Ambulance services and municipal patient transport keep asking us for a battery-powered stair-climbing chair: the passenger sits, and one attendant behind guides it up or down, without lifting. They buy by tender and keep a fleet for years, shared between crews, with their own depot fitters and hand tools. Count on 400 a year. The tender will call for tests to ISO 7176-28.

It carries 120 kg up steps of up to 200 mm, at 14 steps a minute or better, and does 80 laden steps up on one charge. Keep it on 24 V, because the depots charge at that. Ready for use it should be no more than 900 mm long and 550 mm wide, or it won't turn on the landings. Crews lift it into a van, so 43 kg is the limit, and it has to come apart without tools. Handle height must adjust by at least 350 mm, and the handles must take 300 N at any height. Passengers push themselves up on the armrests: 600 N on one pad. On the flat it rolls like any transport chair, and it parks laden on a 7 degree ramp. If the attendant lets go of the controls on the stairs, it stops and holds. If it is tipped back and rolls toward the top of a flight, it must stop short of the edge, even with a flat battery. It works outdoors, from -15 to 35 °C, in rain.

We're a normal rehab-equipment maker: machining, sheet metal, welding and assembly in house. Around us are suppliers for castings, forgings, mouldings, extrusions, rubber, gears, springs, printed parts, upholstery, electronics, heat treatment and plating.

---

**Getting up a 200 mm step**

The lift sets everything else, so I begin with the load. My parts add up to about 49.4 kg, already over the limit. With the passenger that is 169 kg, or 1,660 N, and I size on that.

Tracks are the obvious alternative. To lie on two nosings at all times, a track needs two stair pitches of contact. On a 200 by 250 mm stair that is 640 mm, over 700 with its pulleys, and it scrubs when it turns on a landing. Wheels on cranks are shorter: one pair stands on a tread while the other swings up to the next. With both pairs on one shaft the spread is two throws, so a 200 mm step needs a 100 mm throw and 1,660 × 0.1 = 166 N m. I put the pairs on two parallel shafts, two throws apart and half a turn out of phase. Now the spread is four throws. A 68 mm throw gives 272 mm and needs only 1,660 × 0.068 = 113 N m, and one turn climbs one step.

The outer 220 mm wheels run outside the housing on the lower shafts, the inner ones inside it on the upper shafts. Each side is a double wall, 4 and 5 mm thick, with a 20 mm chain case between.

A 275 W motor at 3,000 rpm gives 0.88 N m. The reduction is a 100:1 planetary gearbox, a 31:46 gear pair and 12:15 chain sprockets, 185.5 in all. That makes 16.2 turns a minute and, at 73% efficiency, 119 N m at the cranks. That is only 5% over the 113 of the worst crank angle, too little to count on until the efficiency is measured. Gearmotor and brakes are 242 mm long and lie across the top front of the housing. The second brake stands 7 mm out of the right wall, under a turned cover. The large gear's 19 mm hexagon shaft drives both sides. Its needle bearings align themselves as it bends.

On each side one 08B chain turns both cranks. Half the torque on a 30.5 mm sprocket radius pulls 1.85 kN, against a breaking load of 17.8. Between the two crank sprockets the chain passes a fixed track roller, which holds them half a turn apart. The tensioner sits in the return strand, where it can't disturb that timing. Its 4 mm eccentric takes up 8 mm and turns from outside.

Shaft, arm and wheel pin of a crank are one investment casting in 42CrMo4, 1,600 a year. This leaves no weld in the most loaded part. The shaft's head is cored, so that the metal freezes toward its gate. An 18 mm square clocks the arm to the sprocket teeth.

**Holding, and not going over the edge**

Two spring-applied 2 N m brakes sit one behind the other on the motor, since a single one that failed would let the passenger run down the stairs. Each alone holds 2 × 185.5 = 371 N m at the cranks, against 113 from the load. At each service a fitter must feed them one at a time, to see that the other holds. So far one pair of leads feeds both, so each brake still needs its own pair, with a plug within his reach; room for that is to be worked out. The run button feeds the motor bridge's gates and a second brake switch directly, so letting go doesn't depend on the controller.

The wheels run free on their cranks, so the motor brakes can't stop the chair rolling off a landing. Each wheel therefore has a feeler with a 56 mm roller on the tread. When the roller drops past an edge, a lined shoe wedges into the wheel's 166 mm drum. The feeler has to hang level while its wheel orbits. A small chain between two equal 23-tooth sprockets, one fixed to the wall and one on the feeler's carrier, does this. The 68 mm throw is 8.5 of its 8 mm pitches, so the loop closes on exactly 40 links.

A wheel skids at about 830 N × 0.7 × 0.11 m = 64 N m. That pulls the small chain with 2.2 kN, against 7.8. The shoe's angle locks at a friction of 0.26, so it presses with 64 / (0.083 × 0.26) = 3.0 kN, about 7 MPa on a lining rated for 15. I estimate that the chair stops some 20 mm short of a sharp edge when tipped back 15 degrees.

**A chair that comes apart**

The seat frame hooks onto a front rod and two rear pins, and two thumb-turned lock bolts hold it. The battery pack slides out after one thumb screw. The handle lifts off after four knobs and a plug.

The seat is a four-bar linkage, with rails, legs and links of 10 mm plate. With 600 N in the middle of a 252 mm rail, bending is 38 N m and the stress 36 MPa, or 46 at a tapped screw hole; beside a weld the alloy yields at some 110. A sitter who leans back would fold it, so an index plunger locks it open. Each armrest is milled from the solid with its lugs. At the nose of the pad, 600 N acts 267 mm from a 42 by 12 mm section: 159 MPa, fine for 6061-T6, which yields at 240, but not for the same alloy softened by a weld.

The handle slides on two tubes, in nine settings 50 mm apart. At full height, with the loop handles turned up, half of 300 N acts about 1,175 mm above the housing. That is 176 N m, or 221 MPa in a 25.4 by 2 tube. Aluminium would leave a factor of only 1.1, so these tubes are 42CrMo4, which yields at about 900 when quenched and tempered. The sliding tubes outside them see a shorter lever and stay aluminium.

At 400 a year I cut the walls, members and links from plate by laser and bore the seats for the bearing housings afterwards. A cast housing would need the same boring. Head, loop handles, knobs and pack are moulded, with draft and a parting line at each seam. The seat and back boards are sheet, bent hot.

Gearmotor, brakes, chains, bearings, small wheels, batteries and switches are bought. Two 12 V, 3.4 Ah lead-acid blocks hold 82 Wh. If half is usable at this current, that is 147 kJ. A step lifts 332 J and takes about 700, so I expect some 210 steps when warm. On the way down a resistor burns what a full pack can't accept. Leads leave the controller tray through a grommet, guards keep them off gear and pinions, and a coiled cord follows the handle.

Assembly starts with each wall and its crank. The inner walls are joined round the gearmotor. Each closed chain goes in with its sprockets, timed in a jig, and the outer wall closes the case. Wheels, hood, columns and seat follow.

**Against the brief**

- 120 kg up 200 mm steps: the 272 mm spread is enough, the torque is to be tested. By calculation it is 119 N m against 113, but that 5% rests on the 73% efficiency I assume. If it falls short, a lower gear or a stronger motor must make it up.
- 14 steps a minute: met at 24 V, 16. At about 21 V it drops to 14, so the pack's voltage under load is to be measured up to the 80th step.
- 80 steps a charge: to be tested, above all in the cold.
- 24 V: met.
- 43 kg: missed, about 49.4. The gearmotor with its brakes is 5.3 and the batteries 2.7. So 6.4 kg must come out, and the chain guards' weight too. That is about half of all the plates and solid steel bars, more than they can lose, so gears, seat boards and batteries must get lighter as well; how is to be worked out.
- 900 by 550 mm: met. It is 771 long as parked, 828 with the handles raised and turned back, and 498 wide.
- Handle range: met, 400 mm. Handles at 300 N: the column tubes hold by calculation, their seats in the housing and the moulded loops are to be tested.
- Armrest: the bar holds by calculation. Its 8 mm pivot lies only 18 mm behind the edge that the bar rests on, so it sees 600 × 283 / 18 = 9.4 kN, and the edge 10 kN. The tongue there is 6 mm thick, and at 240 MPa some 7 mm of it would crush. It must get thicker or the pivot move back; then the joint is to be tested.
- Coming apart without tools: met.
- One attendant, no lifting: not shown. The tilt at which a passenger balances, and the force at the handles, are to be worked out.
- Years in a fleet: not shown. Fatigue of the cast cranks and wear of the chains need a sum and an endurance run.
- Rolling on the flat: met on smooth floors, on two castors and two fixed wheels of 98 mm. Thresholds and gaps are to be tested, as the outer climbing wheels pass only 3 mm above the floor.
- Parking on 7 degrees: to be tested. Each castor brake must hold 101 N, and I estimate 180.
- Stop on release, stop at an edge, rain and temperature, ISO 7176-28: to be tested. For rain, the pack's switch, breakers and charging socket, and the handle's speed knob, run button and plug, must first become sealed types or get a cover.
- Depot service: partly met. Wheels and feelers come off with hand tools. Both chains are closed by a riveted joining link, so that the old one can draw in the new; reach into the case is to be tried. With endless chains, a new carrier chain would mean drawing the crank, and a new main chain opening its case and timing it in a jig.

Some weak spots remain. Wet linings have a friction of about 0.3, close to the 0.26 they need. The shoe must be set to lock at 0.2: 64 / (0.083 × 0.2) = 3.9 kN, under 10 MPa. For that its pivot has to move some 4 mm toward the wheel's axis, and room for the arm beside the crank pin is to be worked out. The 1.6 mm of lining wear that the roller's settings take up tightens the wedge to about 0.15, so 5.1 kN and 13 MPa of the 15 allowed; the stop is to be tested wet, with new and worn linings. The carrier chains run open and have no take-up, so they are replaced when worn. Each needs a guard against caught fingers and clothes, and room for it beside the wheel is to be worked out. Tipped back beyond about 31 degrees, the edge brakes bite on a flat tread; if the chair balances near that, the feelers need more drop.

The model that follows doesn't have the shoe's new setting, the guards, the brakes' separate leads, the stronger armrest joint, the sealing against rain or the lighter parts yet, and they hold up its release.

design.py (build123d, millimetres) builds the pieces and their assembly, and ends with product, the parts list, where each made piece names the folder of its shop programs. Its other words: bodies: what moves as one, the first standing still; joins: how the copies of a body hold; joints: a tree, each at 0 in the pose drawn; stops: copies that meet at the end of a range; loops: pins that close a linkage; couples: gears, screws, belts and cables; followers: pushed along until they touch; rolls: how it runs on the floor; springs: their two ends; cables: drawn only; order: each copy with the way it comes from, and how far; show: about six seconds of the product at work; along: threaded on before the wire is fixed; carries: the load of its use; yearly: how many are made in a year; spec: the ratings, loads, sizes and flows of such a product; drives: what moves each axis; tools: tool points with their payload; tolerances: datums, sizes and fits that matter, by piece. Part 1 of 6:

FILE: design.py
"""Stair climbing chair: climbing unit, battery pack, telescopic handle and folding seat."""

import math
from collections import namedtuple
from functools import cache

from build123d import *


def polar(r, angle, about=(0, 0)):
    return (about[0] + r * math.cos(math.radians(angle)), about[1] + r * math.sin(math.radians(angle)))


def swung(point, angle, origin=(0, 0)):
    """A point of a frame that stands at origin and is turned by angle."""
    return polar(point[1], angle + 90, polar(point[0], angle, origin))


def heading(a, b):
    return math.degrees(math.atan2(b[1] - a[1], b[0] - a[0]))


def ring(r, count, first=0, about=(0, 0)):
    return [polar(r, first + 360 * k / count, about) for k in range(count)]


# Places are given in side view, (rearward, up); widths are distances from the middle plane.
SIDES = (-1, 1)  # left, right
CLEARANCE = {3: 3.4, 4: 4.5, 5: 5.5, 6: 6.6, 8: 8.5, 12: 12.5}
PITCH = {3: 0.5, 4: 0.7, 5: 0.8, 6: 1, 8: 1.25, 12: 1.75}
SUNK_HEAD = 2.24  # ISO 10642 head, in diameters
FIT = 0.04  # off a shaft or pilot that slides in
TIGHT = 0.01  # off a bearing's seat (N7), or onto its journal (k5)

# Climbing unit; its origin is the upper crankshaft
UNIT_AT, UNIT_LEAN = (106, 211), 4
OUTER_FACE, OUTER_WALL, CASE, INNER_WALL = 141, 4, 20, 5
CASE_OUT = OUTER_FACE - OUTER_WALL
CASE_IN = CASE_OUT - CASE
CASE_MIDDLE, INNER_FACE = CASE_OUT - CASE / 2, CASE_IN - INNER_WALL
DOUBLE_WALL = OUTER_FACE - INNER_FACE
TOP, REAR, LIP = 217, 35, 184
FRONT_TOP, FRONT_KNEE, FRONT_FOOT = (-224, TOP), (-237, 80), (-244, -160)
REAR_KNEE, REAR_FOOT = (REAR, -15), (8, -169)
FRONT_FACING = heading(FRONT_KNEE, FRONT_FOOT) - 90
WALL_ROUND, HOOD_SHEET, HOOD_BEND = 3, 2, 4
HOOD_SCREWS = (-141.3, -24.9)
ROD_COLUMN, ROD_LOWEST, ROD_STEP, ROD_D = -220.5, -151, 19.4, 12
ROD_HOLES = [(ROD_COLUMN, ROD_LOWEST + k * ROD_STEP) for k in range(11)]
ROD_AT, ROD_REACH, ROD_STRIP_REAR = ROD_HOLES[8], 228, ROD_COLUMN + 22
SEAT_PIN, SEAT_PIN_D, SEAT_PIN_SHANK, PIN_SLEEVE_BORE = (-54, 99), 15, 16, 16.5
SEAT_PLAY, LOCK_PLAY = 1, 0.5  # of the seat frame at each pin's shoulder, and of each lock bolt under its pin
SPINDLE, ACCESS_PLUG, ACCESS_HOLE, MOTOR_HOLE = (-115, 27), (-133, -39), 32, 73
BEAM_FRONT, BEAM_REAR, BEAM_HEIGHT, CABLE_WAY = -38, 29, 20, 15
BEAM_UNDER = TOP - HOOD_SHEET - BEAM_HEIGHT
BEAM_SCREWS = [(-30, 206), (23, 206)]
POST_AT, POST_FOOT, POST_SCREW, POST_INNER_SCREWS = 28, 36, (26, 61), [(26, 112), (26, 165)]
STRIP_SPAN, STRIP_THICK, STRIP_SCREWS = (-14, 168), 6, (44, 72, 146)
CASE_SCREWS = [(-162, -154), (-78, -158), (22, -45)]
RIM_DOWELS, SLEEVE_D, CHAIN_ROOM = [(-178, -155), (-95, -157)], 24, 38  # the dowels hold the rim until the outer wall is on
ROD_STRIP_SCREWS = [(-206, ROD_LOWEST + k * ROD_STEP) for k in (1.5, 4.5, 7.5)]
TIE_BAR, TRAY_BARS, MOTOR_BAR = 16, [(-192, -132), (-192, -8)], (-211, 203)  # two carry the tray; the third keeps the wall under the gearmotor from twisting
TIE_BARS = [*TRAY_BARS, MOTOR_BAR]
SOCKET_AT, SOCKET_Y = (10, TOP), -66

# Drive
SMALL_PITCH, SMALL_ROLLER, SMALL_TEETH, SMALL_TOOTH = 8, 4.71, 23, 4.3
MAIN_PITCH, MAIN_ROLLER, MAIN_TEETH, PINION_TEETH, MAIN_TOOTH = 12.7, 8.51, 15, 12, 7.2  # chain 08B, which breaks at 17.8 kN; a step pulls 1.83
THROW = 8.5 * SMALL_PITCH
UPPER, SHAFT_LINE = (0, 0), 261.5
MIDWAY, LOWER = polar(THROW, SHAFT_LINE), polar(2 * THROW, SHAFT_LINE)
CRANK_TURN, CROSS_TURN = 30, 19
CROSS = (-184, 79)
MODULE, MOTOR_TEETH, CROSS_TEETH, BACKLASH = 2, 31, 46, 0.2
GEAR_LINE, GEAR_FROM, GEAR_WIDTH, MOTOR_HUB = 74, 103, 13, 30
MOTOR = polar(MODULE * (MOTOR_TEETH + CROSS_TEETH) / 2, GEAR_LINE, CROSS)
CHAIN_PLANE = INNER_FACE + DOUBLE_WALL / 2
TRACK_ROLLER, IDLER_OFF = (12, 32, 15), 4.4  # NATR12 on a fixed pin; the chain round it holds the cranks half a turn apart
IDLER, IDLER_FROM, IDLER_WASHER = polar(IDLER_OFF, SHAFT_LINE + 90, MIDWAY), CHAIN_PLANE - TRACK_ROLLER[2] / 2, (13, 20, 2)
IDLER_NECK, IDLER_OVER, IDLER_PLAY = 10, 0.03, 0.2  # the pin's ends are smaller than its middle, so the walls shut it in; the inner one is so much larger than its hole
ECCENTRIC, ECCENTRIC_TURN, TENSIONER_BUSH = 4, 105, (25, 28, 15)  # takes up 8 mm in the return strand, which leaves the cranks' timing alone
TENSIONER, TENSIONER_RAIL, TENSIONER_R, TENSIONER_WIDTH = polar(ECCENTRIC, ECCENTRIC_TURN, SPINDLE), 20, 17, 18
SPINDLE_HEAD, SPINDLE_PILOT, SPINDLE_SQUARE, SPINDLE_END = (18, 7.5), 14, 10, 13
GUARD_THICK, GUARD_FLOOR, GUARD_SHEET, GUARD_SCREWS, SENSOR_GROMMET = 12, 2, 1.5, [(-204, 22), (-150, 30), (-127, 84)], (-206, 121)
GEARBOX_RATIO, GEARBOX_LENGTH, MOTOR_LENGTH, MOUNT_FACE, MOUNT_PLATE = 100, 62, 112, 94, 6
GEARBOX_PILOT, GEARBOX_SCREWS, BRAKE_SCREWS = 40, ring(28, 4, 45), ring(29, 3, 90)
BRAKE_R, BRAKE_LENGTH = 32.5, 34
BRAKE_TAPS, BRAKE_COVER_SCREWS = ring(29, 3, 30), ring(41, 3)  # the second brake is screwed to the back of the first
MOTOR_KEYWAY, MOTOR_KEY, KEY_FLOOR = (20, 6, 2.8), 25, 6.5  # DIN 6885: bore, width, depth in the hub
MOUNT_CIRCLE, MOUNT_DOWEL = 48, (6, 16)
MOUNT_SCREWS = [polar(MOUNT_CIRCLE, a) for a in (6, 62, 118, 174)]
MOUNT_DOWELS = [polar(MOUNT_CIRCLE, a) for a in (22, 158)]  # they take the tooth force and hold the gears' centres
RATIO = GEARBOX_RATIO * CROSS_TEETH / MOTOR_TEETH * MAIN_TEETH / PINION_TEETH
SENSOR_AT, LEAD_CLIP, LEAD_CLIP_SCREW = polar(THROW, 112), (-85, 120), 9.5
TIE_ANGLE, TIE_Y, MOTOR_R = 217, 50, 38  # a tie holds two leads to the side of the motor that faces away from the wheels
PINION_FROM, PINION_TO, GEAR_HUB_FROM = 116, CHAIN_PLANE + MAIN_TOOTH / 2, 88
CROSS_HEX, CRANK_SQUARE, SPACER_D, SPACER_WALL = 19, 18, 25, 1.5  # hexagon and squares carry the torque and keep the four cranks in phase
HOUSING_PILOT, HOUSING_SCREWS, HOUSING_FLANGE = 45, ring(28, 4), 4
HOUSING_RECESS, WALL_LIP = 2.6, 38  # the lip under the recess shuts the crank bearing in its housing
HOUSING_MOUTH = 0.3 - HOUSING_RECESS
END_PILOT, END_SCREWS, END_FLANGE = 35, ring(21.5, 3, 90), 5
CROSS_PILOT, CROSS_SCREWS, CROSS_FLANGE = 39, ring(24, 4), 9
CRANK_BEARING, WHEEL_BEARING = (25, 42, 9), (25, 37, 10)  # 6905, which alone locates its crank, and the two-row 3805
END_BEARING, END_RACE, END_OUTER_WIDTH = (17, 30, 14), 22, 13  # sealed needle bearing NA4903, which floats on its race
CROSS_BEARING, CROSS_RACE, CROSS_INNER_WIDTH = (15, 32, 16), 18, 13  # needle bearing PNA15/32, which follows the shaft as it bends
CROSS_SEAT = CROSS_BEARING[1] - 0.04  # R7, for a drawn sleeve in light alloy
CROSS_PLAY, THRUST_WASHER = 0.6, (CROSS_RACE, 32, 1.5)  # at each end of the cross shaft
CROSS_BEARING_AT = PINION_TO + CROSS_PLAY + THRUST_WASHER[2]
CROSS_SHOULDER, CROSS_END = (CROSS_BEARING_AT + (CROSS_BEARING[2] + s * CROSS_INNER_WIDTH) / 2 for s in SIDES)

# A wheel with its crank and edge brake; levels count outward from the wall that carries it
CRANK_BEARING_AT, END_BEARING_AT = -2.5, -33
END_OUTER_AT = END_BEARING_AT + (END_BEARING[2] - END_OUTER_WIDTH) / 2
SMALL_CHAIN_AT, CRANK_AT, CRANK_THICK, PIN_END, CARRIER_BUSH = 9.85, 12.5, 6.5, 41.5, (18, 20, 25)
CRANK_CORE, CRANK_COLLAR, PIN_COLLAR, CRANK_FILLET = 13, 14, 14.4, 1.2
CRANK_FACE, CARRIER_COLLAR = CRANK_AT + CRANK_THICK, CRANK_AT - 0.1
WHEEL_R, TYRE_AT, TYRE_WIDTH, RIM_R, BEAD_R, DRUM_R = 110, 16, 18.5, 95, 90.5, 83
BEAD_SQUEEZE, BEAD_STRETCH = 0.5, 2  # each dish presses into the tyre's bead, which is moulded small and stretched on
RIM_IN, BEAD_IN, DISH_IN, DISH_SPLIT, DISH_OUT, BEAD_OUT, RIM_OUT = 16, 18.5, 19.7, 22.7, 25.7, 32, 34.5
WHEEL_BEARING_AT, HUB_FACE, HUB_FOOT, COVER_FACE, BEARING_LIP = 20.9, 29.7, 45, 32.7, 17.2
DISH_SCREWS, COVER_SCREWS = ring(64, 5), ring(23.5, 5, 46)
FEELER_AT, FEELER_THICK, LINK_THICK, SQUARE = 35.4, 5, 6, 12
FEELER_BUSH, FEELER_BUSH_FLANGE, FEELER_PLAY, PIVOT_SHANK, PIVOT_HEAD = (14, 16, 6), (22, 1), 0.3, 12, (19, 1.3)  # the pivot's shoulder sets the end play
PIVOT_AT, PIVOT_OVER = FEELER_AT - 0.1, 0.05  # the shank is so much larger than its hole in the link
LINK_AT = PIVOT_AT + FEELER_BUSH[2] + FEELER_PLAY
LINK_LENGTH, LINK_ANGLE, LINK_POST = 28, -75, (-4, 16)
FEELER_POST, FEELER_STOP, POST_TOP, SPRING_AT = (17, -9), polar(18, 161.2), 52.5, 50.3
FEELER_LIFT, FEELER_DROP = 10, 29  # tipped back 15 degrees, the chair stops 22 short of an edge; on a flat tread the brake stays off up to 31
JAW_THICK, LINING, LINING_WIDTH, FEELER_SPRING, FEELER_SPRING_FREE, FEELER_SPRING_COILS = 9, 3, 8, (5, 0.7), 27, 28
ROLLER_R, ROLLER_HUB_R, ROLLER_WIDTH, ROLLER_AT, ROLLER_SCREWS = 28, 21, 8, FEELER_AT + FEELER_THICK + 0.5, ring(6, 3)
ROLLER_BOSS = 8.7
DRUM_CENTRE = polar(LINK_LENGTH, LINK_ANGLE + 180 - FEELER_DROP)  # from the feeler's pivot, with the jaw on the drum
JAW_SPAN, JAW_LIP = (208, 243), 2.5
JAW_PINS = [polar(DRUM_R - 9, a, DRUM_CENTRE) for a in (JAW_SPAN[0] + 6, JAW_SPAN[1] - 4)]

Station = namedtuple("Station", "name shaft wall way crank drop")
STATIONS = [Station(f"{side} {row}", swung(shaft, UNIT_LEAN, UNIT_AT), s * wall, s * way, UNIT_LEAN + CRANK_TURN + turn, drop)
            for row, shaft, wall, way, turn, drop in (("outer", LOWER, OUTER_FACE, 1, 0, 0), ("inner", UPPER, INNER_FACE, -1, 180, FEELER_DROP))
            for side, s in zip(("left", "right"), SIDES)]


def wheel_centre(st):
    return polar(THROW, st.crank, st.shaft)


def feeler_pivot(st):
    return polar(LINK_LENGTH, LINK_ANGLE, wheel_centre(st))


ROLLER = (-64, ROLLER_R - feeler_pivot(STATIONS[0])[1])  # from the pivot; the outer rollers stand on the floor
ROLLER_WAY, ROLLER_STEP = heading((0, 0), ROLLER), ROLLER_SCREWS[1][1]
ROLLER_HOLES = [(ROLLER_SCREWS[n][0], k * ROLLER_STEP) for n, steps in ((0, range(-2, 1)), (1, range(-3, 2))) for k in steps]  # three settings; each step forward makes up for 0.8 of worn lining
CARRIER_PHASE = LINK_ANGLE - STATIONS[0].crank  # of a carrier's sprocket against its crank; the fixed sprocket is half a turn on

# Battery pack and controller
BAY_HALF, BAY_SHEET, BAY_FLOOR, BAY_SPAN, BAY_FLANGE = 58, 1.5, 22, (-112, 30), 77
BAY_SCREWS, BAY_SCREW_Y = (-30, -12), 69
PACK_AT, PACK_WIDTH, PACK_HEIGHT, PACK_DEPTH, PACK_WALL, DRAFT = (33, BAY_FLOOR), 110, 150, 142, 3, 1
PACK_FLANGE, PACK_BOSS, PACK_APRON, PACK_CREST = 3, 8, 16, 161
PACK_SCREWS = [(0, 156), (-32, -9), (32, -9)]
FITTING_RING = (7.6, 10, 2)  # round the socket and each breaker: radii and height
PANEL_Y, CHARGE_SOCKET, CHARGE_BREAKER, MAIN_SWITCH, MAIN_BREAKER = 38, 135, 111, 75, 27
BATTERY, BATTERY_Y = (60, 134, 67), -17  # 12 V 3.4 Ah block, on end
CRADLE, BATTERY_PAD = 8, PACK_DEPTH - PACK_WALL - 2 * BATTERY[2]
PACK_RIBS, PACK_RIB = (30, 120), (2 * (BAY_HALF - BAY_SHEET) - 0.6, 4.4)  # they guide the pack between the cheeks onto its plug
CONTACT_Y, CONTACT_UP, CONTACT_HOLE, CONTACT_DEPTH, PACK_BOLT = 32, 30, (16.4, 8.4), 10, (12, 26)
TRAY_WEB, TRAY_HALF, TRAY_SPAN, TRAY_SHEET, TRAY_LIP, TRAY_GROMMET = -120, 49, (-163, 14), 2, 58, -158
BIG_GROMMET, SMALL_GROMMET = (25, 19, TRAY_SHEET, 31, 2), (8, 5, GUARD_SHEET, 12, 1.8)  # hole, bore, panel, flange and its thickness
TRAY_FLANGE = TRAY_BARS[0][0] + TIE_BAR / 2
BOARD_SIZE, BOARD_MIDDLE, BOARD_THICK, BOARD_HOLE, STANDOFF = (90, 120), -72, 1.6, 3.2, 8
BOARD_HOLES = [(x, y) for x in (-40, 40) for y in (-55, 55)]
BOARD_PLUGS = {"battery": (-20, 47), "motor": (20, 47), "brake": (-24, -51), "handle": (0, -51), "sensor": (24, -51), "dump": (-35, 19)}
RESISTOR_AT, RESISTOR_HOLES, RESISTOR_FOOT, RESISTOR_TAGS = (-160, -95), [(-19.85, -10.7), (19.85, 10.7)], 2.4, 35  # 50 W case

# Handle; the column's origin is where the tubes leave the hood
COLUMN_AT, COLUMN_LEAN, COLUMN_Y = (1.2, TOP), -8.2, 122
INNER_TUBE, OUTER_TUBE, TUBE_WALL, HANDLE_TRAVEL = 25.4, 30, 2, 400
TUBE_FOOT, SLIDER_FOOT, SLIDER_TOP, BAR_AT = -67, 25, 657, 641.5
FOOT_SPAN, FOOT_BOLT, TUBE_BOLT, TUBE_BOLT_NECK = (-90, -55), (6, -78.5), (0, -12), 11
SIDE_KNOB, REAR_KNOB, KNOB_R, KNOB_SEAT, KNOB_EXTRA = 61, 146, 23, INNER_TUBE / 2 + 20, 15
HEIGHT_STEP, SIDE_SCREW, REAR_SCREW = 50, 25, 35  # the side knobs' screws enter a row of holes in the column tubes, the rear ones take up the play
BOSS_TOP = KNOB_SEAT - 3
BAR_D, BAR_HALF, COLLAR_Y, COLLAR_R, COLLAR_THICK = 20, 226, 188, 19, 10
BAR_PIN, COLLAR_PIN = (8, 30), (6, 36)
DOGS, DOG_FROM, DOG_GAP, DOG_HEIGHT = 12, 12.5, 3.5, 4  # they lock a loop handle in steps of 30 degrees
LOOP_Y, HUB_R, HUB_HALF, GRIP_R, GRIP_WALL, SCREW_SEAT = 213, 22, 15, 12.5, 3, 2.5
LOOP_START, LOOP_HEADING, INLAY_HALF, INLAY_THICK = (-3, -8), 180, 10, 1.3
LOOP_ARCS = [(132, 51), (38, 93), (230, 24), (30, 81), (119, 57)]  # radius and angle, clockwise
LOOP_SCREWS, INLAY_SPAN = (0.145, 0.31, 0.47, 0.635, 0.82), (0.08, 0.895)  # shares of the loop's length
HEAD_HALF, HEAD_DEEP, HEAD_FOOT, HEAD_EDGE, HEAD_CROWN, HEAD_WALL, HEAD_COLLAR = 141, 19, -35.5, 38, 43, 3, 6
HEAD_SCREWS = [(-122, 26), (-50, 28), (50, 28), (122, 26), (-25, -23), (25, -23)]  # the lower two, under the label
ROCKER_CAP, ROCKER_SUNK, ROCKER_CUT, SPEED_Y, RUN_Y, GLAND_Y = 54, 8, (44, 18), 74, 85, SOCKET_Y
COIL_SPAN, COIL_R, COIL_TURNS, CORD, GLAND_LENGTH = (125, 505), 8.5, 46, 4.6, 26

# Seat frame
SEAT_ROD, SEAT_HOOK = swung(ROD_AT, UNIT_LEAN, UNIT_AT), swung(SEAT_PIN, UNIT_LEAN, UNIT_AT)
BAR, BAR_WIDTH, UPPER_THICK = 10, 25, 12
LEG_Y, RAIL_Y, LOWER_Y = 168, 180, 192  # inner faces
UPPER_Y = LOWER_Y + BAR
SEAT_PIVOT, RAIL_PIVOT, LEG_PIVOT, LINK_PIVOT, ARM_PIVOT = (-47, 477), (-299.5, 477), (-314, 170), (-117, 238), (44, 718)
BUSH_FLANGE, BUSH_NECK = 2, 1.1  # the neck sets how far a pivot's disc spring is squeezed
BUSH_LENGTH = BUSH_FLANGE + BAR + BUSH_NECK
RAIL_SCREWS, BOARD_SCREWS, RAIL_END = (-108, -80), (-282, -140), -64
SEAT_BRACES = (-215, -125)  # bars between the rails that carry the seat board
LINK_HEADING = heading(LINK_PIVOT, LEG_PIVOT)
STOP_R, CROSS_TUBE = 16, 22
KNEE_TUBE, BACK_TUBE = swung((48, BAR_WIDTH / 2 + STOP_R), LINK_HEADING, LINK_PIVOT), (8, 441)
SEAT_LOCK_OFF, SEAT_LOCK_PIN, SEAT_LOCK_TRAVEL = 35, 6, 6  # locks the open seat, which a sitter who leans back would fold
SEAT_LOCK = polar(SEAT_LOCK_OFF, LINK_HEADING, LINK_PIVOT)
MEMBER_BOLT, MEMBER_DOWEL, STOP_SCREW = (12, 406), (-6, 453), (34, 287)
LOCK_HEADING, LOCK_MOUTH, LOCK_LENGTH, LOCK_LEVEL = 19, 20, 30, 4.5
LOCK_AXIS = polar(SEAT_PIN_D / 2 + 3 + LOCK_PLAY, LOCK_HEADING - 90, SEAT_HOOK)
SUPPORT_AT, SUPPORT_BOLTS, SUPPORT_THICK = (28, 49), [(-15, 97), (3, 88), (-17, 63)], 8
SMALL_WHEEL_R, SMALL_WHEEL_WIDTH, SMALL_WHEEL_HUB = 49, 24, 30
BACK_LEAN, MEMBER_HALF, TONGUE = -8, 21, 6
BACK_SCREWS, WING_SCREWS, BRACKET_SPAN = (-54, -134), (-30, -94, -158), (-169, -19)  # along the back, from the arm's pivot
GROOVE, GROOVE_DEPTH = 5, 1
BOARD, SEAT_HALF, SEAT_REAR, SEAT_NOSE, SEAT_DROP, SEAT_BEND, SEAT_TIP = 8, 210, -12, -374, 52, 50, 20
SEAT_UNDER = SEAT_PIVOT[1] + BAR_WIDTH / 2
BACK_SPAN, BACK_FLAT, BACK_BEND, WING_ANGLE, WING_EDGE = (-195, 268), 85, 130, 30, 206
BACK_DISH = BACK_BEND * (1 - math.cos(math.radians(WING_ANGLE))) + (UPPER_Y - BACK_FLAT - BACK_BEND * math.sin(math.radians(WING_ANGLE))) * math.tan(math.radians(WING_ANGLE))
BRACKET, WING_SCREW_Y = 20, 189
BRACKET_SECTION = [(0, 0), (-BRACKET, -BRACKET * math.tan(math.radians(WING_ANGLE))), (-BRACKET, -38), (0, -38)]
SEAT_CUSHION, BACK_CUSHION, CLOTH, FLARE, HEM, BACK_FLAP = 171, 149, 1, 5, 8, 82  # half widths
ARM_THICK, ARM_Y, PAD_SIZE, PAD_MIDDLE, PAD_SCREWS = 12, 226, (250, 46, 22), -176, (-246, -142)
FORK_PLAY, LUG_R, INNER_LUG_R, LUG_ROOT = 0.15, 22, 16, 6  # two lugs straddle the member's tongue
INNER_LUG_Y, ARM_CLIP = UPPER_Y - FORK_PLAY - TONGUE, 3 * (TONGUE + FORK_PLAY)

# Castors and footrest
CASTOR_X, CASTOR_Y, TRAIL = -341, LEG_Y + BAR / 2, 8
FORK_TOP, FORK_SHEET, SOCKET_SPAN, SOCKET_D, STEM_TOP = 112, 3, (161, 211), 28, 214.5
CASTOR_BEARING = (15, 24, 5)  # 6802: two at the foot of a socket and one at its top
CASTOR_BEARINGS = (SOCKET_SPAN[0], SOCKET_SPAN[0] + CASTOR_BEARING[2], SOCKET_SPAN[1] - CASTOR_BEARING[2])
PLUNGER_TIP, PLUNGER_HEAD, PLUNGER_GRIP, PLUNGER_SEAT, PLUNGER_SPRING, PLUNGER_SPRING_FREE = 99.5, 210, 8, 188, (8.4, 0.8), 30
ROCKER_PIVOT, ROCKER_HALF, ROCKER_WIDTH = (-304, 227), 5, 18
LEVER_PIVOT, LEVER_RISE, LEVER_SWING, LEVER_RIVETS = (-316, 243), 48, 55, (36, 57)
LEVER_PIN = polar(8.5, 0.5, LEVER_PIVOT)
FOOT_TUBE_OFF, FOOT_PIN_OFF = 35, 54  # along the link, from the leg
FOOT_TUBE_WALL = 3
FOOT_TUBE = polar(FOOT_TUBE_OFF, LINK_HEADING + 180, LEG_PIVOT)
FOOT_ARM_Y, FOOT_PIVOT, FOOT_STOP, FOOT_KNEE = 76, (-366, 50), (-341, 57), (-342, 52)
BEARER_Y = FOOT_ARM_Y + BAR + BUSH_FLANGE + 0.5  # the footplate floats between its two bushes
PLATE_UNDER, PLATE_SHEET, PLATE_SPAN, PLATE_HALF, PLATE_NOTCH, PLATE_SCREWS = 63, 3, (-509, -353), 134, -393, (-385, -440)

CHAIR = Location(Plane.XZ)
UNIT = CHAIR * Location((*UNIT_AT, 0), (0, 0, UNIT_LEAN))
COLUMN = UNIT * Location((*COLUMN_AT, 0), (0, 0, COLUMN_LEAN))
BACK = CHAIR * Location((*ARM_PIVOT, 0), (0, 0, BACK_LEAN))
PACK = UNIT * Location((*PACK_AT, 0), (0, 0, -DRAFT))  # tipped by its draft, so that its floor lies flat
FLIP = Rot(180, 0, 0)
UPWARD, DOWNWARD = (Align.CENTER, Align.CENTER, Align.MIN), (Align.CENTER, Align.CENTER, Align.MAX)


def across(frame, point, y, way, angle=0):
    """A place whose Z points across the chair, toward way * y."""
    place = frame * Location((*point, -y), (0, 0, angle))
    return place * FLIP if way > 0 else place


def lying(frame, point, y0, y1, angle=0):
    """A place for a flat piece between y0 and y1 that is the same on both sides."""
    return frame * Location((*point, -max(y0, y1)), (0, 0, angle))


def along(frame, point, y, angle):
    """A place whose Z points along angle in the side view, and whose X points to the right side."""
    return frame * Location(Plane((*point, -y), (0, 0, -1), (*polar(1, angle), 0)))


def upright(frame, point, y):
    """A place with X to the right side, Y forward and Z up."""
    return along(frame, point, y, 90)


def on_front(height, inset):
    """A point of the housing's lower front, inset from its skin."""
    slope = (FRONT_KNEE[0] - FRONT_FOOT[0]) / (FRONT_KNEE[1] - FRONT_FOOT[1])
    return polar(-inset, FRONT_FACING, (FRONT_FOOT[0] + slope * (height - FRONT_FOOT[1]), height))


def on_back(point):
    return swung(point, BACK_LEAN, ARM_PIVOT)


def less(point, origin):
    return (point[0] - origin[0], point[1] - origin[1], *point[2:])


# ---------------------------------------------------------------- sketches and holes

def track(corners, closed=False):
    """Lines through corners (x, y) or (x, y, radius), rounded where a radius is given."""
    points, stops, edges = [Vector(*c[:2]) for c in corners], [], []
    for k, (corner, p) in enumerate(zip(corners, points)):
        if len(corner) < 3 or not corner[2]:
            stops.append((p, None, p))
            continue
        a, b = (points[k - 1] - p).normalized(), (points[(k + 1) % len(points)] - p).normalized()
        half, r = math.acos(a.dot(b)) / 2, corner[2]
        stops.append((p + a * (r / math.tan(half)), p + (a + b).normalized() * (r / math.sin(half) - r), p + b * (r / math.tan(half))))
    for k, (start, middle, end) in enumerate(stops):
        if middle is not None:
            edges.append(Edge.make_three_point_arc(start, middle, end))
        following = stops[(k + 1) % len(stops)][0]
        if (closed or k < len(stops) - 1) and (following - end).length > 1e-5:
            edges.append(Edge.make_line(end, following))
    return Wire(edges)


def facing_up(wire):
    face = Face(wire)
    return Sketch([face if face.normal_at().Z > 0 else -face])


def outline(*corners):
    return facing_up(track(corners, closed=True))


def section(*corners):
    """Half of a turned piece's section, as (radius, z) corners."""
    return Plane.XZ * outline(*corners)


def eyes(a, ra, b, rb):
    """Two round ends and the straight flanks between them."""
    way, flare = heading(a, b), math.degrees(math.acos((ra - rb) / math.dist(a, b)))
    p = [polar(ra, way + flare, a), polar(ra, way - flare, a), polar(rb, way - flare, b), polar(rb, way + flare, b)]
    return facing_up(Wire([Edge.make_three_point_arc(p[0], polar(-ra, way, a), p[1]), Edge.make_line(p[1], p[2]), Edge.make_three_point_arc(p[2], polar(rb, way, b), p[3]), Edge.make_line(p[3], p[0])]))


def shifted(path, by):
    """An open path moved to its left; each corner also says whether it turns left."""
    ways = [heading(a, b) for a, b in zip(path, path[1:])]
    turns = [(b - a + 180) % 360 - 180 for a, b in zip([ways[0], *ways], [*ways, ways[-1]])]
    return [(*polar(by / math.cos(math.radians(turn / 2)), way + turn / 2 + 90, p), turn > 0) for p, way, turn in zip(path, [ways[0], *ways], turns)]


def folded(path, thick, radius):
    """The section of bent sheet that lies to the left of path; radius is the inner one."""
    inner = [p[2] if len(p) > 2 else radius for p in path]
    skins = [[(x, y, 0 if k in (0, len(path) - 1) else inner[k] + thick * (left != bool(by))) for k, (x, y, left) in enumerate(shifted(path, by))] for by in (0, thick)]
    return outline(*skins[0], *skins[1][::-1])


def groove(*path):
    """What a cutter of the groove's width clears along a rounded path."""
    return facing_up(track(path).offset_2d(GROOVE / 2)) if len(path) > 2 else eyes(path[0], GROOVE / 2, path[1], GROOVE / 2)


def sprocket_outline(teeth, pitch, roller):
    """Teeth to ISO 606, with a gap along X."""
    r = pitch / 2 / math.sin(math.pi / teeth)
    seat, flank, opening, rim = 0.505 * roller + 0.069 * roller ** (1 / 3), 0.16 * roller * (teeth + 2), 115 + 45 / teeth, r + 0.2 * pitch
    lip, centre = polar(seat, opening, (r, 0)), polar(seat + flank, opening, (r, 0))
    reach = math.hypot(*centre)
    tip = polar(rim, heading((0, 0), centre) - math.degrees(math.acos((reach ** 2 + rim ** 2 - flank ** 2) / (2 * reach * rim))))
    bulge = polar(flank, heading(centre, ((lip[0] + tip[0]) / 2, (lip[1] + tip[1]) / 2)), centre)
    edges = []
    for k in range(teeth):
        at = lambda p, s=1, n=k: swung((p[0], s * p[1]), 360 * n / teeth)
        edges += [Edge.make_three_point_arc(at(tip, -1), at(bulge, -1), at(lip, -1)), Edge.make_three_point_arc(at(lip, -1), at((r - seat, 0)), at(lip)),
                  Edge.make_three_point_arc(at(lip), at(bulge), at(tip)), Edge.make_line(at(tip), at(tip, -1, k + 1))]
    return facing_up(Wire(edges))


def sprocket_blank(teeth, pitch, wide):
    """A sprocket's disc before its teeth are cut, centred on z = 0; the rim tapers to lead into the chain."""
    rim, lead, half = pitch / 2 / math.sin(math.pi / teeth) + 0.2 * pitch + 0.1, 0.3 * pitch, wide / 2
    with BuildPart(mode=Mode.PRIVATE) as blank:
        revolve(section((0, -half), (rim - lead, -half), (rim, -0.7 * half), (rim, 0.7 * half), (rim - lead, half), (0, half)), Axis.Z)
    return blank.part


@cache
def sprocket(teeth, pitch, roller, wide):
    with BuildPart(mode=Mode.PRIVATE) as disc:
        extrude(sprocket_outline(teeth, pitch, roller), amount=wide, both=True)
        add(sprocket_blank(teeth, pitch, wide), mode=Mode.INTERSECT)
    return disc.part


def gear_outline(teeth):
    """Involute teeth of 20 degrees, with a tooth along X."""
    r, involute = MODULE * teeth / 2, lambda a: math.tan(a) - a
    base, root, tip = r * math.cos(math.radians(20)), r - 1.25 * MODULE, r + MODULE
    half = lambda at: math.degrees((math.pi * MODULE - 2 * BACKLASH) / 4 / r + involute(math.radians(20)) - involute(math.acos(min(base / at, 1))))
    foot, edges = root + 0.4 * MODULE, []
    toe = half(foot) + math.degrees(0.36 * MODULE / root)
    for k in range(teeth):
        turn = 360 * k / teeth
        for s in (-1, 1):
            flank = [polar(at, turn + s * half(at)) for at in (foot, r, tip)]
            edges += [Edge.make_three_point_arc(*flank), Edge.make_three_point_arc(flank[0], polar(root + 0.115 * MODULE, turn + s * (0.68 * half(foot) + 0.32 * toe)), polar(root, turn + s * toe))]
        edges += [Edge.make_three_point_arc(polar(tip, turn - half(tip)), polar(tip, turn), polar(tip, turn + half(tip))), Edge.make_line(polar(root, turn + toe), polar(root, turn + 360 / teeth - toe))]
    return facing_up(Wire(edges))


def at_level(points, z):
    return [Pos(*p, z) for p in points]


def from_below(points, z=0):
    return [Pos(*p, z) * FLIP for p in points]


def facing(point, normal):
    """A place on a face, with Z pointing out of the metal."""
    return Location(Plane(point, z_dir=normal))


def drill(places, d, depth):
    with Locations(*places):
        Cylinder(d / 2, depth, align=DOWNWARD, mode=Mode.SUBTRACT)


def countersink(places, size, depth):
    """A clearance hole for a countersunk screw."""
    drill(places, CLEARANCE[size], depth)
    with Locations(*places):
        Cone(0, SUNK_HEAD * size / 2, SUNK_HEAD * size / 2, align=DOWNWARD, mode=Mode.SUBTRACT)


def tap_blind(places, size, depth):
    drill(places, size, depth)
    drill(places, round(size - PITCH[size] + 0.01, 1), depth + 2 * PITCH[size])


def keyseat(z, floor, width, length):
    """A DIN 6885 keyseat along Z, on the +X side of a shaft."""
    with BuildSketch(Plane((floor, 0, z), (0, 0, 1), (1, 0, 0)), mode=Mode.PRIVATE) as seat:
        SlotOverall(length, width)
    extrude(seat.sketch, amount=width, mode=Mode.SUBTRACT)


def keyed_bore(d, width, depth):
    """A bore with its DIN 6885 keyway, along Z."""
    Hole(d / 2)
    Box(d / 2 + depth, width, 200, align=(Align.MIN, Align.CENTER, Align.CENTER), mode=Mode.SUBTRACT)


def hexagon(across_flats):
    return outline(*ring(across_flats / math.sqrt(3), 6))


def square(side):
    return outline(*ring(side / math.sqrt(2), 4, 45))


def flats(side, start, end):
    """Mills a square on a shaft, between two levels."""
    with BuildSketch(Plane.XY.offset(start), mode=Mode.PRIVATE) as waste:
        Circle(side)
        Rectangle(side, side, mode=Mode.SUBTRACT)
    extrude(waste.sketch, amount=end - start, mode=Mode.SUBTRACT)


# ---------------------------------------------------------------- housing

def wall_openings(thick, crank, end, case_face, crank_face):
    """What the outer and the inner wall have in common: seats for one crank and for the end of the other. case_face and crank_face give places on its two sides."""
    drill(crank_face([crank]), HOUSING_PILOT, HOUSING_RECESS)
    drill(crank_face([crank]), WALL_LIP, thick)
    countersink(case_face([swung(p, LINK_ANGLE - UNIT_LEAN, crank) for p in HOUSING_SCREWS]), 4, thick)
    drill(at_level([end], thick), END_PILOT, thick)
    drill(at_level([swung(p, 0, end) for p in END_SCREWS], thick), 4, thick)
    drill(at_level([IDLER], thick), IDLER_NECK, thick)
    drill(at_level([SEAT_PIN], thick), SEAT_PIN_SHANK, thick)


@cache
def make_side_wall(side):
    corner = HOOD_BEND + HOOD_SHEET
    with BuildPart() as wall:
        extrude(outline((REAR, TOP, corner), (*FRONT_TOP, corner), (*FRONT_KNEE, 200), (*FRONT_FOOT, 8), (*REAR_FOOT, 28), (*REAR_KNEE, 60)), amount=OUTER_WALL)
        fillet(wall.edges().group_by(Axis.Z)[-1], WALL_ROUND)
        on_face = lambda points: at_level(points, OUTER_WALL)
        wall_openings(OUTER_WALL, LOWER, UPPER, from_below, on_face)
        drill(on_face([SPINDLE]), SPINDLE_PILOT, OUTER_WALL)
        drill(on_face([CROSS]), CROSS_PILOT, OUTER_WALL)
        drill(on_face([swung(p, 0, CROSS) for p in CROSS_SCREWS]), 4, OUTER_WALL)
        drill(on_face(ROD_HOLES), ROD_D + 0.2, OUTER_WALL)
        drill(on_face([ACCESS_PLUG]), ACCESS_HOLE, OUTER_WALL)
        drill(on_face([swung(FOOT_BOLT, COLUMN_LEAN, COLUMN_AT)]), CLEARANCE[12], OUTER_WALL)
        drill(on_face([swung(TUBE_BOLT, COLUMN_LEAN, COLUMN_AT)]), TUBE_BOLT_NECK, OUTER_WALL)
        countersink(on_face([swung(TUBE_BOLT, COLUMN_LEAN, COLUMN_AT)]), 8, OUTER_WALL)
        countersink(on_face([*BEAM_SCREWS, POST_SCREW, *CASE_SCREWS]), 4, OUTER_WALL)
        drill(on_face([MOTOR]), MOTOR_HOLE, OUTER_WALL)
        if side > 0:
            drill(on_face([swung(p, 0, MOTOR) for p in BRAKE_COVER_SCREWS]), 3, OUTER_WALL)
            mirror(about=Plane.XZ, mode=Mode.REPLACE)
    return wall.part


@cache
def make_inner_wall(side):
    """Its top faces the chain case."""
    edge, under_beam = ROD_COLUMN + 7, BEAM_UNDER - 2
    with BuildPart() as wall:
        with BuildSketch():
            add(outline((REAR, LIP - 0.5, 3), (15, LIP - 0.5, 2), (15, 121, 5), (-33, 121, 5), (-33, under_beam, 2), (BEAM_FRONT - 3, under_beam, 3), (BEAM_FRONT - 3, 212, 3), (-220, 212, 8),
                        (-223, 146, 4), (-190, 146), (-190, 60), (edge, 60), (edge, -161, 4), (*REAR_FOOT, 28), (*REAR_KNEE, 60)))
            add(eyes(CROSS, MODULE * (CROSS_TEETH + 2) / 2 + 3, MOTOR, 39), mode=Mode.SUBTRACT)  # room for the gears
        extrude(amount=INNER_WALL)
        on_face = lambda points: at_level(points, INNER_WALL)
        wall_openings(INNER_WALL, UPPER, LOWER, on_face, from_below)
        drill(on_face([SPINDLE]), SPINDLE_SQUARE, INNER_WALL)
        drill(on_face([*CASE_SCREWS, *GUARD_SCREWS, *RIM_DOWELS]), 4, INNER_WALL)
        drill(on_face([*ROD_STRIP_SCREWS, *POST_INNER_SCREWS]), CLEARANCE[5], INNER_WALL)
        drill(on_face(TIE_BARS), CLEARANCE[6], INNER_WALL)
        if side < 0:
            drill(on_face([swung(p, 0, MOTOR) for p in MOUNT_SCREWS]), CLEARANCE[6], INNER_WALL)
            drill(on_face([swung(p, 0, MOTOR) for p in MOUNT_DOWELS]), MOUNT_DOWEL[0], INNER_WALL)
        else:
            drill(on_face([SENSOR_AT]), 8, INNER_WALL)  # M8 x 1
            drill(on_face([polar(LEAD_CLIP_SCREW, 90, LEAD_CLIP)]), 4, INNER_WALL)
            mirror(about=Plane.XZ, mode=Mode.REPLACE)
    return wall.part


@cache
def make_hood():
    half = CASE_OUT - 0.2
    with BuildPart() as hood:
        extrude(folded([(REAR, LIP), (REAR, TOP), FRONT_TOP, FRONT_KNEE, FRONT_FOOT], HOOD_SHEET, HOOD_BEND), amount=half, both=True)
        with BuildSketch(Plane((COLUMN_AT[0], TOP, 0), (1, 0, 0), (0, 1, 0))):
            with Locations((0, -CASE_OUT), (0, CASE_OUT)):
                SlotOverall(2 * (CASE_OUT - COLUMN_Y + 15), 29, rotation=90)
        extrude(amount=-HOOD_SHEET, mode=Mode.SUBTRACT)
        drill([facing((*SOCKET_AT, -SOCKET_Y), (0, 1, 0))], 12.2, HOOD_SHEET)
        drill([facing((*on_front(v, 0), s * CASE_MIDDLE), (*polar(1, FRONT_FACING), 0)) for v in HOOD_SCREWS for s in SIDES], CLEARANCE[4], HOOD_SHEET)
        drill([facing((*polar(22, FRONT_FACING, ROD_AT), s * CASE_MIDDLE), (*polar(1, FRONT_FACING), 0)) for s in SIDES], CLEARANCE[6], 8)
    return hood.part


@cache
def make_top_beam():
    """X across, Y forward, Z up from its underside."""
    point = lambda p, y: (y, -p[0], p[1] - BEAM_UNDER)
    with BuildPart() as beam:
        with Locations((0, -(BEAM_FRONT + BEAM_REAR) / 2)):
            Box(2 * CASE_OUT, BEAM_REAR - BEAM_FRONT, BEAM_HEIGHT, align=UPWARD)
        cable_way = outline((56, 50), (-56, 50), (-56, 3, 2), (-80, 3, 6), (-80, -23, 6), (56, -23, 6))
        extrude(Pos(0, 0, BEAM_HEIGHT) * cable_way, amount=-CABLE_WAY, mode=Mode.SUBTRACT)
        for s in SIDES:
            tap_blind([facing(point(p, s * CASE_OUT), (s, 0, 0)) for p in BEAM_SCREWS], 4, 14)
            tap_blind(from_below([(s * BAY_SCREW_Y, -u) for u in BAY_SCREWS]), 5, 11)
            bolt = [facing(point(swung(TUBE_BOLT, COLUMN_LEAN, COLUMN_AT), s * CASE_OUT), (s, 0, 0))]
            with Locations(*bolt):  # room for the tip of the countersunk head
                Cone(0, TUBE_BOLT_NECK / 2, TUBE_BOLT_NECK / 2, align=DOWNWARD, mode=Mode.SUBTRACT)
            drill(bolt, CLEARANCE[8], CASE_OUT - COLUMN_Y)
            tap_blind(bolt, 8, 39)
            way = polar(1, 90 + COLUMN_LEAN)
            drill([facing(point(swung((0, 5), COLUMN_LEAN, COLUMN_AT), s * COLUMN_Y), (0, -way[0], way[1]))], INNER_TUBE + 0.1, 40)
    return beam.part


@cache
def make_column_foot():
    """X across, Y forward, Z up the column."""
    height = FOOT_SPAN[1] - FOOT_SPAN[0]
    with BuildPart() as foot:
        Box(2 * (CASE_OUT - COLUMN_Y), 36, height, align=UPWARD)
        drill([Pos(0, 0, height)], INNER_TUBE + 0.1, FOOT_SPAN[1] - TUBE_FOOT)
        drill([facing((CASE_OUT - COLUMN_Y, -FOOT_BOLT[0], FOOT_BOLT[1] - FOOT_SPAN[0]), (1, 0, 0))], 12, 30)
    return foot.part


@cache
def make_rod_strip():
    with BuildPart() as strip:
        extrude(outline((*on_front(-159, HOOD_SHEET), 2), (ROD_STRIP_REAR, -161, 2), (ROD_STRIP_REAR, 36, 6), (ROD_COLUMN + 5, 52, 6), (*on_front(52, HOOD_SHEET), 2)), amount=CASE)
        drill(at_level(ROD_HOLES, CASE), ROD_D + 0.2, CASE)
        drill(at_level(ROD_STRIP_SCREWS, CASE), 5, CASE)
        tap_blind([facing((*on_front(v, HOOD_SHEET), CASE / 2), (*polar(1, FRONT_FACING), 0)) for v in HOOD_SCREWS], 4, 9)
        drill([facing((*polar(20, FRONT_FACING, ROD_AT), CASE / 2), (*polar(1, FRONT_FACING), 0))], 5, 20)
    return strip.part


@cache
def make_rear_post():
    """X across, Y forward, Z up."""
    with BuildPart() as post:
        Box(CASE, CASE, LIP - POST_FOOT, align=UPWARD)
        side = lambda points: [facing((CASE / 2, POST_AT - u, v - POST_FOOT), (1, 0, 0)) for u, v in points]
        drill(side([POST_SCREW]), 4, CASE)
        drill(side(POST_INNER_SCREWS), 5, CASE)
        drill([facing((0, -CASE / 2, v - POST_FOOT), (0, -1, 0)) for v in STRIP_SCREWS], 4, CASE)
    return post.part


@cache
def make_slide_strip():
    with BuildPart() as strip:
        extrude(outline((-CASE / 2, STRIP_SPAN[0], 1), (CASE / 2, STRIP_SPAN[0], 1), (CASE / 2, STRIP_SPAN[1], 3), (-CASE / 2, STRIP_SPAN[1], 3)), amount=STRIP_THICK)
        countersink(at_level([(0, v) for v in STRIP_SCREWS], STRIP_THICK), 4, STRIP_THICK)
    return strip.part


@cache
def make_case_rim():
    """Closes the chain case below and behind."""
    out, back = POST_AT + CASE / 2 + STRIP_THICK, lambda t: swung((23, t), SHAFT_LINE + 90, MIDWAY)
    with BuildPart() as rim:
        with BuildSketch():
            add(outline((out, STRIP_SPAN[0] - 0.5), (30, STRIP_SPAN[0] - 0.5), back(45), back(-45), LOWER, (-50, -162), (-72, -148, 10), (ROD_STRIP_REAR + 1, -148, 2), (ROD_STRIP_REAR + 1, -159, 2), (-184, -159, 2), (-184, -171, 3), (22, -182, 42)))
            with Locations(UPPER, LOWER):
                Circle(CHAIN_ROOM, mode=Mode.SUBTRACT)
        extrude(amount=CASE)
        drill(at_level(CASE_SCREWS, CASE), CLEARANCE[4], CASE)
        drill(at_level(RIM_DOWELS, CASE), 4.2, CASE)
    return rim.part


def spindle_blank():
    """As turned; Z counts from the outer wall's face."""
    head, pilot, neck, end = SPINDLE_HEAD[0] / math.sqrt(3) + 0.01, (SPINDLE_PILOT - FIT) / 2, SPINDLE_SQUARE / 2 - FIT, -DOUBLE_WALL - SPINDLE_END
    square_end, shoulder, top = 0.5 - OUTER_WALL - CASE, 1.5 - DOUBLE_WALL, SPINDLE_HEAD[1]
    with BuildPart(mode=Mode.PRIVATE) as blank:
        revolve(section((0, end), (3.3, end), (4, end + 0.7), (4, shoulder), (neck - 0.5, shoulder), (neck, shoulder + 0.5), (neck, square_end), (pilot, square_end + pilot - neck), (pilot, 0),
                        (head, 0), (head, top - 1), (head - 1.6, top), (0, top)), Axis.Z)
    return blank.part


@cache
def make_tensioner_spindle():
    """Its head turns the eccentric; its M8 nut clamps that between the walls."""
    with BuildPart() as spindle:
        extrude(hexagon(SPINDLE_HEAD[0]), amount=DOUBLE_WALL + SPINDLE_END, both=True)
        add(spindle_blank(), mode=Mode.INTERSECT)
        flats(SPINDLE_SQUARE - 2 * FIT, -OUTER_WALL - CASE, 0.5 - OUTER_WALL)
    return spindle.part


def eccentric_blank():
    r = (TENSIONER_BUSH[0] - FIT) / 2
    with BuildPart(mode=Mode.PRIVATE) as blank:
        revolve(section((0, 0), (r - 0.5, 0), (r, 0.5), (r, CASE - 0.5), (r - 0.5, CASE), (0, CASE)), Axis.Z)
    return blank.part


@cache
def make_tensioner_eccentric():
    with BuildPart() as eccentric:
        add(eccentric_blank())
        extrude(Pos(-ECCENTRIC, 0) * square(SPINDLE_SQUARE), amount=CASE, mode=Mode.SUBTRACT)
    return eccentric.part

@cache
def make_tensioner_roller():
    """Centred on z = 0; the chain's rollers run on its rail."""
    bore, half, rail = TENSIONER_BUSH[1] / 2, TENSIONER_WIDTH / 2, MAIN_TOOTH / 2
    side = [(TENSIONER_RAIL, rail - 0.8), (TENSIONER_RAIL - 1.5, rail), (TENSIONER_R, rail), (TENSIONER_R, half - 0.5), (TENSIONER_R - 0.5, half), (bore + 0.4, half), (bore, half - 0.4)]
    with BuildPart() as roller:
        revolve(section(*side, *((r, -z) for r, z in side[::-1])), Axis.Z)
    return roller.part


@cache
def make_idler_pin():
    """Z counts outward from the shoulder that sits on the inner wall."""
    inner, seat, outer = (IDLER_NECK + IDLER_OVER) / 2, (TRACK_ROLLER[0] - FIT) / 2, (IDLER_NECK - FIT) / 2
    foot, shoulder, end = 0.2 - INNER_WALL, CASE - IDLER_PLAY, CASE + OUTER_WALL - 0.2
    with BuildPart() as pin:
        revolve(section((0, foot), (inner - 0.3, foot), (inner, foot + 0.6), (inner, 0), (seat, 0), (seat, shoulder - 0.2), (seat - 0.2, shoulder), (outer, shoulder), (outer, end - 0.5), (outer - 0.5, end), (0, end)), Axis.Z)
    return pin.part


def guard_outline(motor_room):
    """Closes the inner wall's opening, up to the hood; its hole passes the cross gear's hub."""
    with BuildSketch(mode=Mode.PRIVATE) as shape:
        add(outline((-227, 146, 2), (-233.5, 80, 100), (-235, 15, 6), (-148, 15, 14), (-120, 50, 14), (-104, 116, 30), (-104, 146, 3)))
        with Locations(MOTOR):
            Circle(motor_room, mode=Mode.SUBTRACT)
        with Locations(CROSS):
            Circle(17, mode=Mode.SUBTRACT)
    return shape.sketch


@cache
def make_gear_guard():
    """Z counts from its back toward the inner wall."""
    room = MODULE * (CROSS_TEETH + 2) / 2 + 2
    with BuildPart() as guard:
        extrude(guard_outline(47), amount=GUARD_THICK)
        extrude(Pos(0, 0, GUARD_FLOOR) * eyes(CROSS, room, polar(60, 180, CROSS), room), amount=GUARD_THICK, mode=Mode.SUBTRACT)
        countersink(from_below(GUARD_SCREWS), 4, GUARD_THICK)
    return guard.part


@cache
def make_pinion_guard():
    with BuildPart() as guard:
        extrude(guard_outline(BRAKE_R + 4), amount=GUARD_SHEET)
        drill(at_level(GUARD_SCREWS, GUARD_SHEET), CLEARANCE[4], GUARD_SHEET)
        drill([Pos(*SENSOR_GROMMET, GUARD_SHEET)], SMALL_GROMMET[0], GUARD_SHEET)
    return guard.part


@cache
def make_brake_cover():
    """Closes over the second brake, which stands out of the right wall."""
    with BuildPart() as cover:
        revolve(section((35, 0), (45, 0), (45, 2.5), (44.5, 3), (37, 3), (37, 11.5), (36, 12.5), (0, 12.5), (0, 10.5), (35, 10.5)), Axis.Z)
        countersink(at_level(BRAKE_COVER_SCREWS, 3), 3, 3)
    return cover.part


@cache
def make_tie_bar():
    """Z across, Y up, X rearward."""
    with BuildPart() as bar:
        Box(TIE_BAR, TIE_BAR, 2 * INNER_FACE)
        tap_blind([facing((0, 0, s * INNER_FACE), (0, 0, s)) for s in SIDES], 6, 14)
        drill([facing((TIE_BAR / 2, 0, s * BAY_SCREW_Y), (1, 0, 0)) for s in SIDES], 5, TIE_BAR)
    return bar.part


@cache
def make_pin_sleeve():
    r, bore = SLEEVE_D / 2, PIN_SLEEVE_BORE / 2
    with BuildPart() as sleeve:
        revolve(section((bore, 0), (r - 0.4, 0), (r, 0.4), (r, CASE - 0.4), (r - 0.4, CASE), (bore, CASE)), Axis.Z)
    return sleeve.part


@cache
def make_seat_pin():
    shank, neck, shoulder, end = (SEAT_PIN_SHANK - FIT) / 2, SEAT_PIN_D / 2, LOWER_Y - OUTER_FACE - SEAT_PLAY, 78
    with BuildPart() as pin:  # the shoulder is a cone, which leads the member in
        revolve(section((0, 0.5 - DOUBLE_WALL), (shank - 0.8, 0.5 - DOUBLE_WALL), (shank, 1.3 - DOUBLE_WALL), (shank, 0), (12, 0), (12, 3.5), (11.5, 4), (9, 4, 1.5), (9, shoulder - 2), (neck, shoulder), (neck, end - 6), (neck - 2, end), (0, end)), Axis.Z)
        tap_blind(from_below([(0, 0)], 0.5 - DOUBLE_WALL), 8, 16)
    return pin.part


@cache
def make_seat_rod():
    r = ROD_D / 2
    with BuildPart() as rod:
        revolve(section((0, -ROD_REACH), (r - 2, -ROD_REACH), (r, 3 - ROD_REACH), (r, ROD_REACH - 3), (r - 2, ROD_REACH), (0, ROD_REACH)), Axis.Z)
    return rod.part


# ---------------------------------------------------------------- drive

@cache
def make_motor_mount():
    """The gearbox sits on z = 0, the inner wall on top."""
    height = INNER_FACE - MOUNT_FACE
    with BuildPart() as mount:
        extrude(outline((57, -4, 4), (57, 22, 20), (27, 55, 30), (-27, 55, 30), (-56, 22, 20), (-56, -4, 4), (-44, -6, 8), (-30, -41, 30), (22, -41, 32), (42, -6, 8)), amount=height)
        extrude(Pos(0, 0, height) * outline((38.5, 38.5, 38.5), (-38.5, 38.5, 38.5), (-38.5, -3), (-70, -3), (-70, -60), (70, -60), (70, -3), (38.5, -3)), amount=MOUNT_PLATE - height, mode=Mode.SUBTRACT)
        drill([Pos(0, 0, MOUNT_PLATE)], GEARBOX_PILOT, MOUNT_PLATE)
        countersink(at_level(GEARBOX_SCREWS, MOUNT_PLATE), 5, MOUNT_PLATE)
        drill(at_level(MOUNT_SCREWS, height), 6, height)
        drill(at_level(MOUNT_DOWELS, height), MOUNT_DOWEL[0], height)
    return mount.part


@cache
def make_motor_gear():
    with BuildPart() as gear:
        extrude(gear_outline(MOTOR_TEETH), amount=GEAR_WIDTH)
        Cylinder(17, MOTOR_HUB, align=UPWARD)
        keyed_bore(*MOTOR_KEYWAY)
    return gear.part


@cache
def make_cross_gear():
    with BuildPart() as gear:
        extrude(gear_outline(CROSS_TEETH), amount=GEAR_WIDTH)
        with Locations((0, 0, GEAR_HUB_FROM - GEAR_FROM)):
            Cylinder(16, PINION_FROM - GEAR_HUB_FROM, align=UPWARD)
        extrude(hexagon(CROSS_HEX + 2 * FIT), amount=GEAR_FROM, both=True, mode=Mode.SUBTRACT)
    return gear.part


def cross_shaft_blank():
    """What the lathe leaves of the hexagon bar, as if it were round."""
    corner, neck, journal = CROSS_HEX / math.sqrt(3) + 0.01, CROSS_RACE / 2 - 0.3, (CROSS_BEARING[0] + TIGHT) / 2
    half = [(corner, PINION_TO - 1), (corner - 1, PINION_TO), (neck, PINION_TO), (neck, CROSS_SHOULDER), (journal, CROSS_SHOULDER), (journal, CROSS_END - 0.6), (journal - 0.6, CROSS_END), (0, CROSS_END)]
    with BuildPart(mode=Mode.PRIVATE) as blank:
        revolve(section(*((r, -z) for r, z in half[::-1]), *half), Axis.Z)
    return blank.part


@cache
def make_cross_shaft():
    with BuildPart() as shaft:  # bright hexagon bar h11, never over size
        extrude(hexagon(CROSS_HEX), amount=CROSS_END, both=True)
        add(cross_shaft_blank(), mode=Mode.INTERSECT)
    return shaft.part


@cache
def make_cross_spacer():
    """Keeps the cross gear and both pinions in their places, and covers the hexagon."""
    with BuildPart() as spacer:
        Cylinder(SPACER_D / 2, GEAR_HUB_FROM + PINION_FROM - 0.2, align=UPWARD)
        Hole(SPACER_D / 2 - SPACER_WALL)
    return spacer.part


@cache
def make_chain_pinion():
    """The teeth are centred on z = 0, with a gap at each corner of the hexagon."""
    with BuildPart() as pinion:
        add(sprocket(PINION_TEETH, MAIN_PITCH, MAIN_ROLLER, MAIN_TOOTH))
        with Locations((0, 0, PINION_FROM - CHAIN_PLANE)):
            Cylinder(14, PINION_TO - PINION_FROM, align=UPWARD)
        extrude(hexagon(CROSS_HEX + 2 * FIT), amount=CASE, both=True, mode=Mode.SUBTRACT)
    return pinion.part


HUB_FROM = END_BEARING_AT + END_BEARING[2]
SQUARE_FROM, SQUARE_TO, CRANK_END = HUB_FROM + 0.3, CRANK_BEARING_AT + 0.3, END_BEARING_AT + 0.5  # the end screw clamps hub and inner rings, and no shoulder takes its pull


@cache
def make_crank_sprocket():
    """The teeth are centred on z = 0, with a gap over one side of the square; the hub is clamped between the inner rings of the crankshaft's bearings."""
    low, high = HUB_FROM + DOUBLE_WALL / 2, CRANK_BEARING_AT + DOUBLE_WALL / 2
    with BuildPart() as wheel:
        add(sprocket(MAIN_TEETH, MAIN_PITCH, MAIN_ROLLER, MAIN_TOOTH))
        revolve(section((0, low), (13.4, low), (13.4, 0), (16, 0), (16, high - 1), (14.5, high), (0, high)), Axis.Z)
        extrude(square(CRANK_SQUARE), amount=CASE, both=True, mode=Mode.SUBTRACT)
    return wheel.part


@cache
def make_cross_flange():
    pilot, seat, mouth = (CROSS_PILOT - FIT) / 2, CROSS_SEAT / 2, -OUTER_WALL - 2
    floor = CROSS_BEARING_AT + CROSS_BEARING[2] - OUTER_FACE
    with BuildPart() as flange:
        revolve(section((seat + 0.4, mouth), (pilot - 0.5, mouth), (pilot, mouth + 0.5), (pilot, 0), (30, 0), (30, CROSS_FLANGE - 0.6), (29.4, CROSS_FLANGE), (0, CROSS_FLANGE), (0, floor), (seat, floor), (seat, mouth + 0.4)), Axis.Z)
        countersink(at_level(CROSS_SCREWS, CROSS_FLANGE), 4, CROSS_FLANGE)
    return flange.part


@cache
def make_end_flange():
    pilot, seat, floor = (END_PILOT - FIT) / 2, (END_BEARING[1] - TIGHT) / 2, -END_OUTER_AT - DOUBLE_WALL
    mouth = floor - END_OUTER_WIDTH
    with BuildPart() as flange:
        revolve(section((seat + 0.4, mouth), (pilot - 0.5, mouth), (pilot, mouth + 0.5), (pilot, 0), (26.5, 0), (26.5, END_FLANGE - 0.4), (26.1, END_FLANGE), (13, END_FLANGE), (13, floor), (seat, floor), (seat, mouth + 0.4)), Axis.Z)
        countersink(at_level(END_SCREWS, END_FLANGE), 4, END_FLANGE)
    return flange.part


@cache
def make_crank_housing():
    """Carries the crank's bearing; its teeth are the fixed sprocket of the carrier chain."""
    pilot, seat, mouth = (HOUSING_PILOT - FIT) / 2, (CRANK_BEARING[1] - TIGHT) / 2, HOUSING_MOUTH
    floor, top = CRANK_BEARING_AT + CRANK_BEARING[2], SMALL_CHAIN_AT + SMALL_TOOTH / 2
    with BuildPart() as housing:
        revolve(section((0, mouth), (pilot - 0.4, mouth), (pilot, mouth + 0.4), (pilot, 0), (32, 0), (32, HOUSING_FLANGE), (24.5, HOUSING_FLANGE), (24.5, top), (0, top)), Axis.Z)
        add(Pos(0, 0, SMALL_CHAIN_AT) * sprocket(SMALL_TEETH, SMALL_PITCH, SMALL_ROLLER, SMALL_TOOTH))
        revolve(section((0, mouth), (seat + 0.4, mouth), (seat, mouth + 0.4), (seat, floor), (19, floor), (19, top), (0, top)), Axis.Z, mode=Mode.SUBTRACT)
        drill(at_level(HOUSING_SCREWS, HOUSING_FLANGE), 4, HOUSING_FLANGE)
    return housing.part
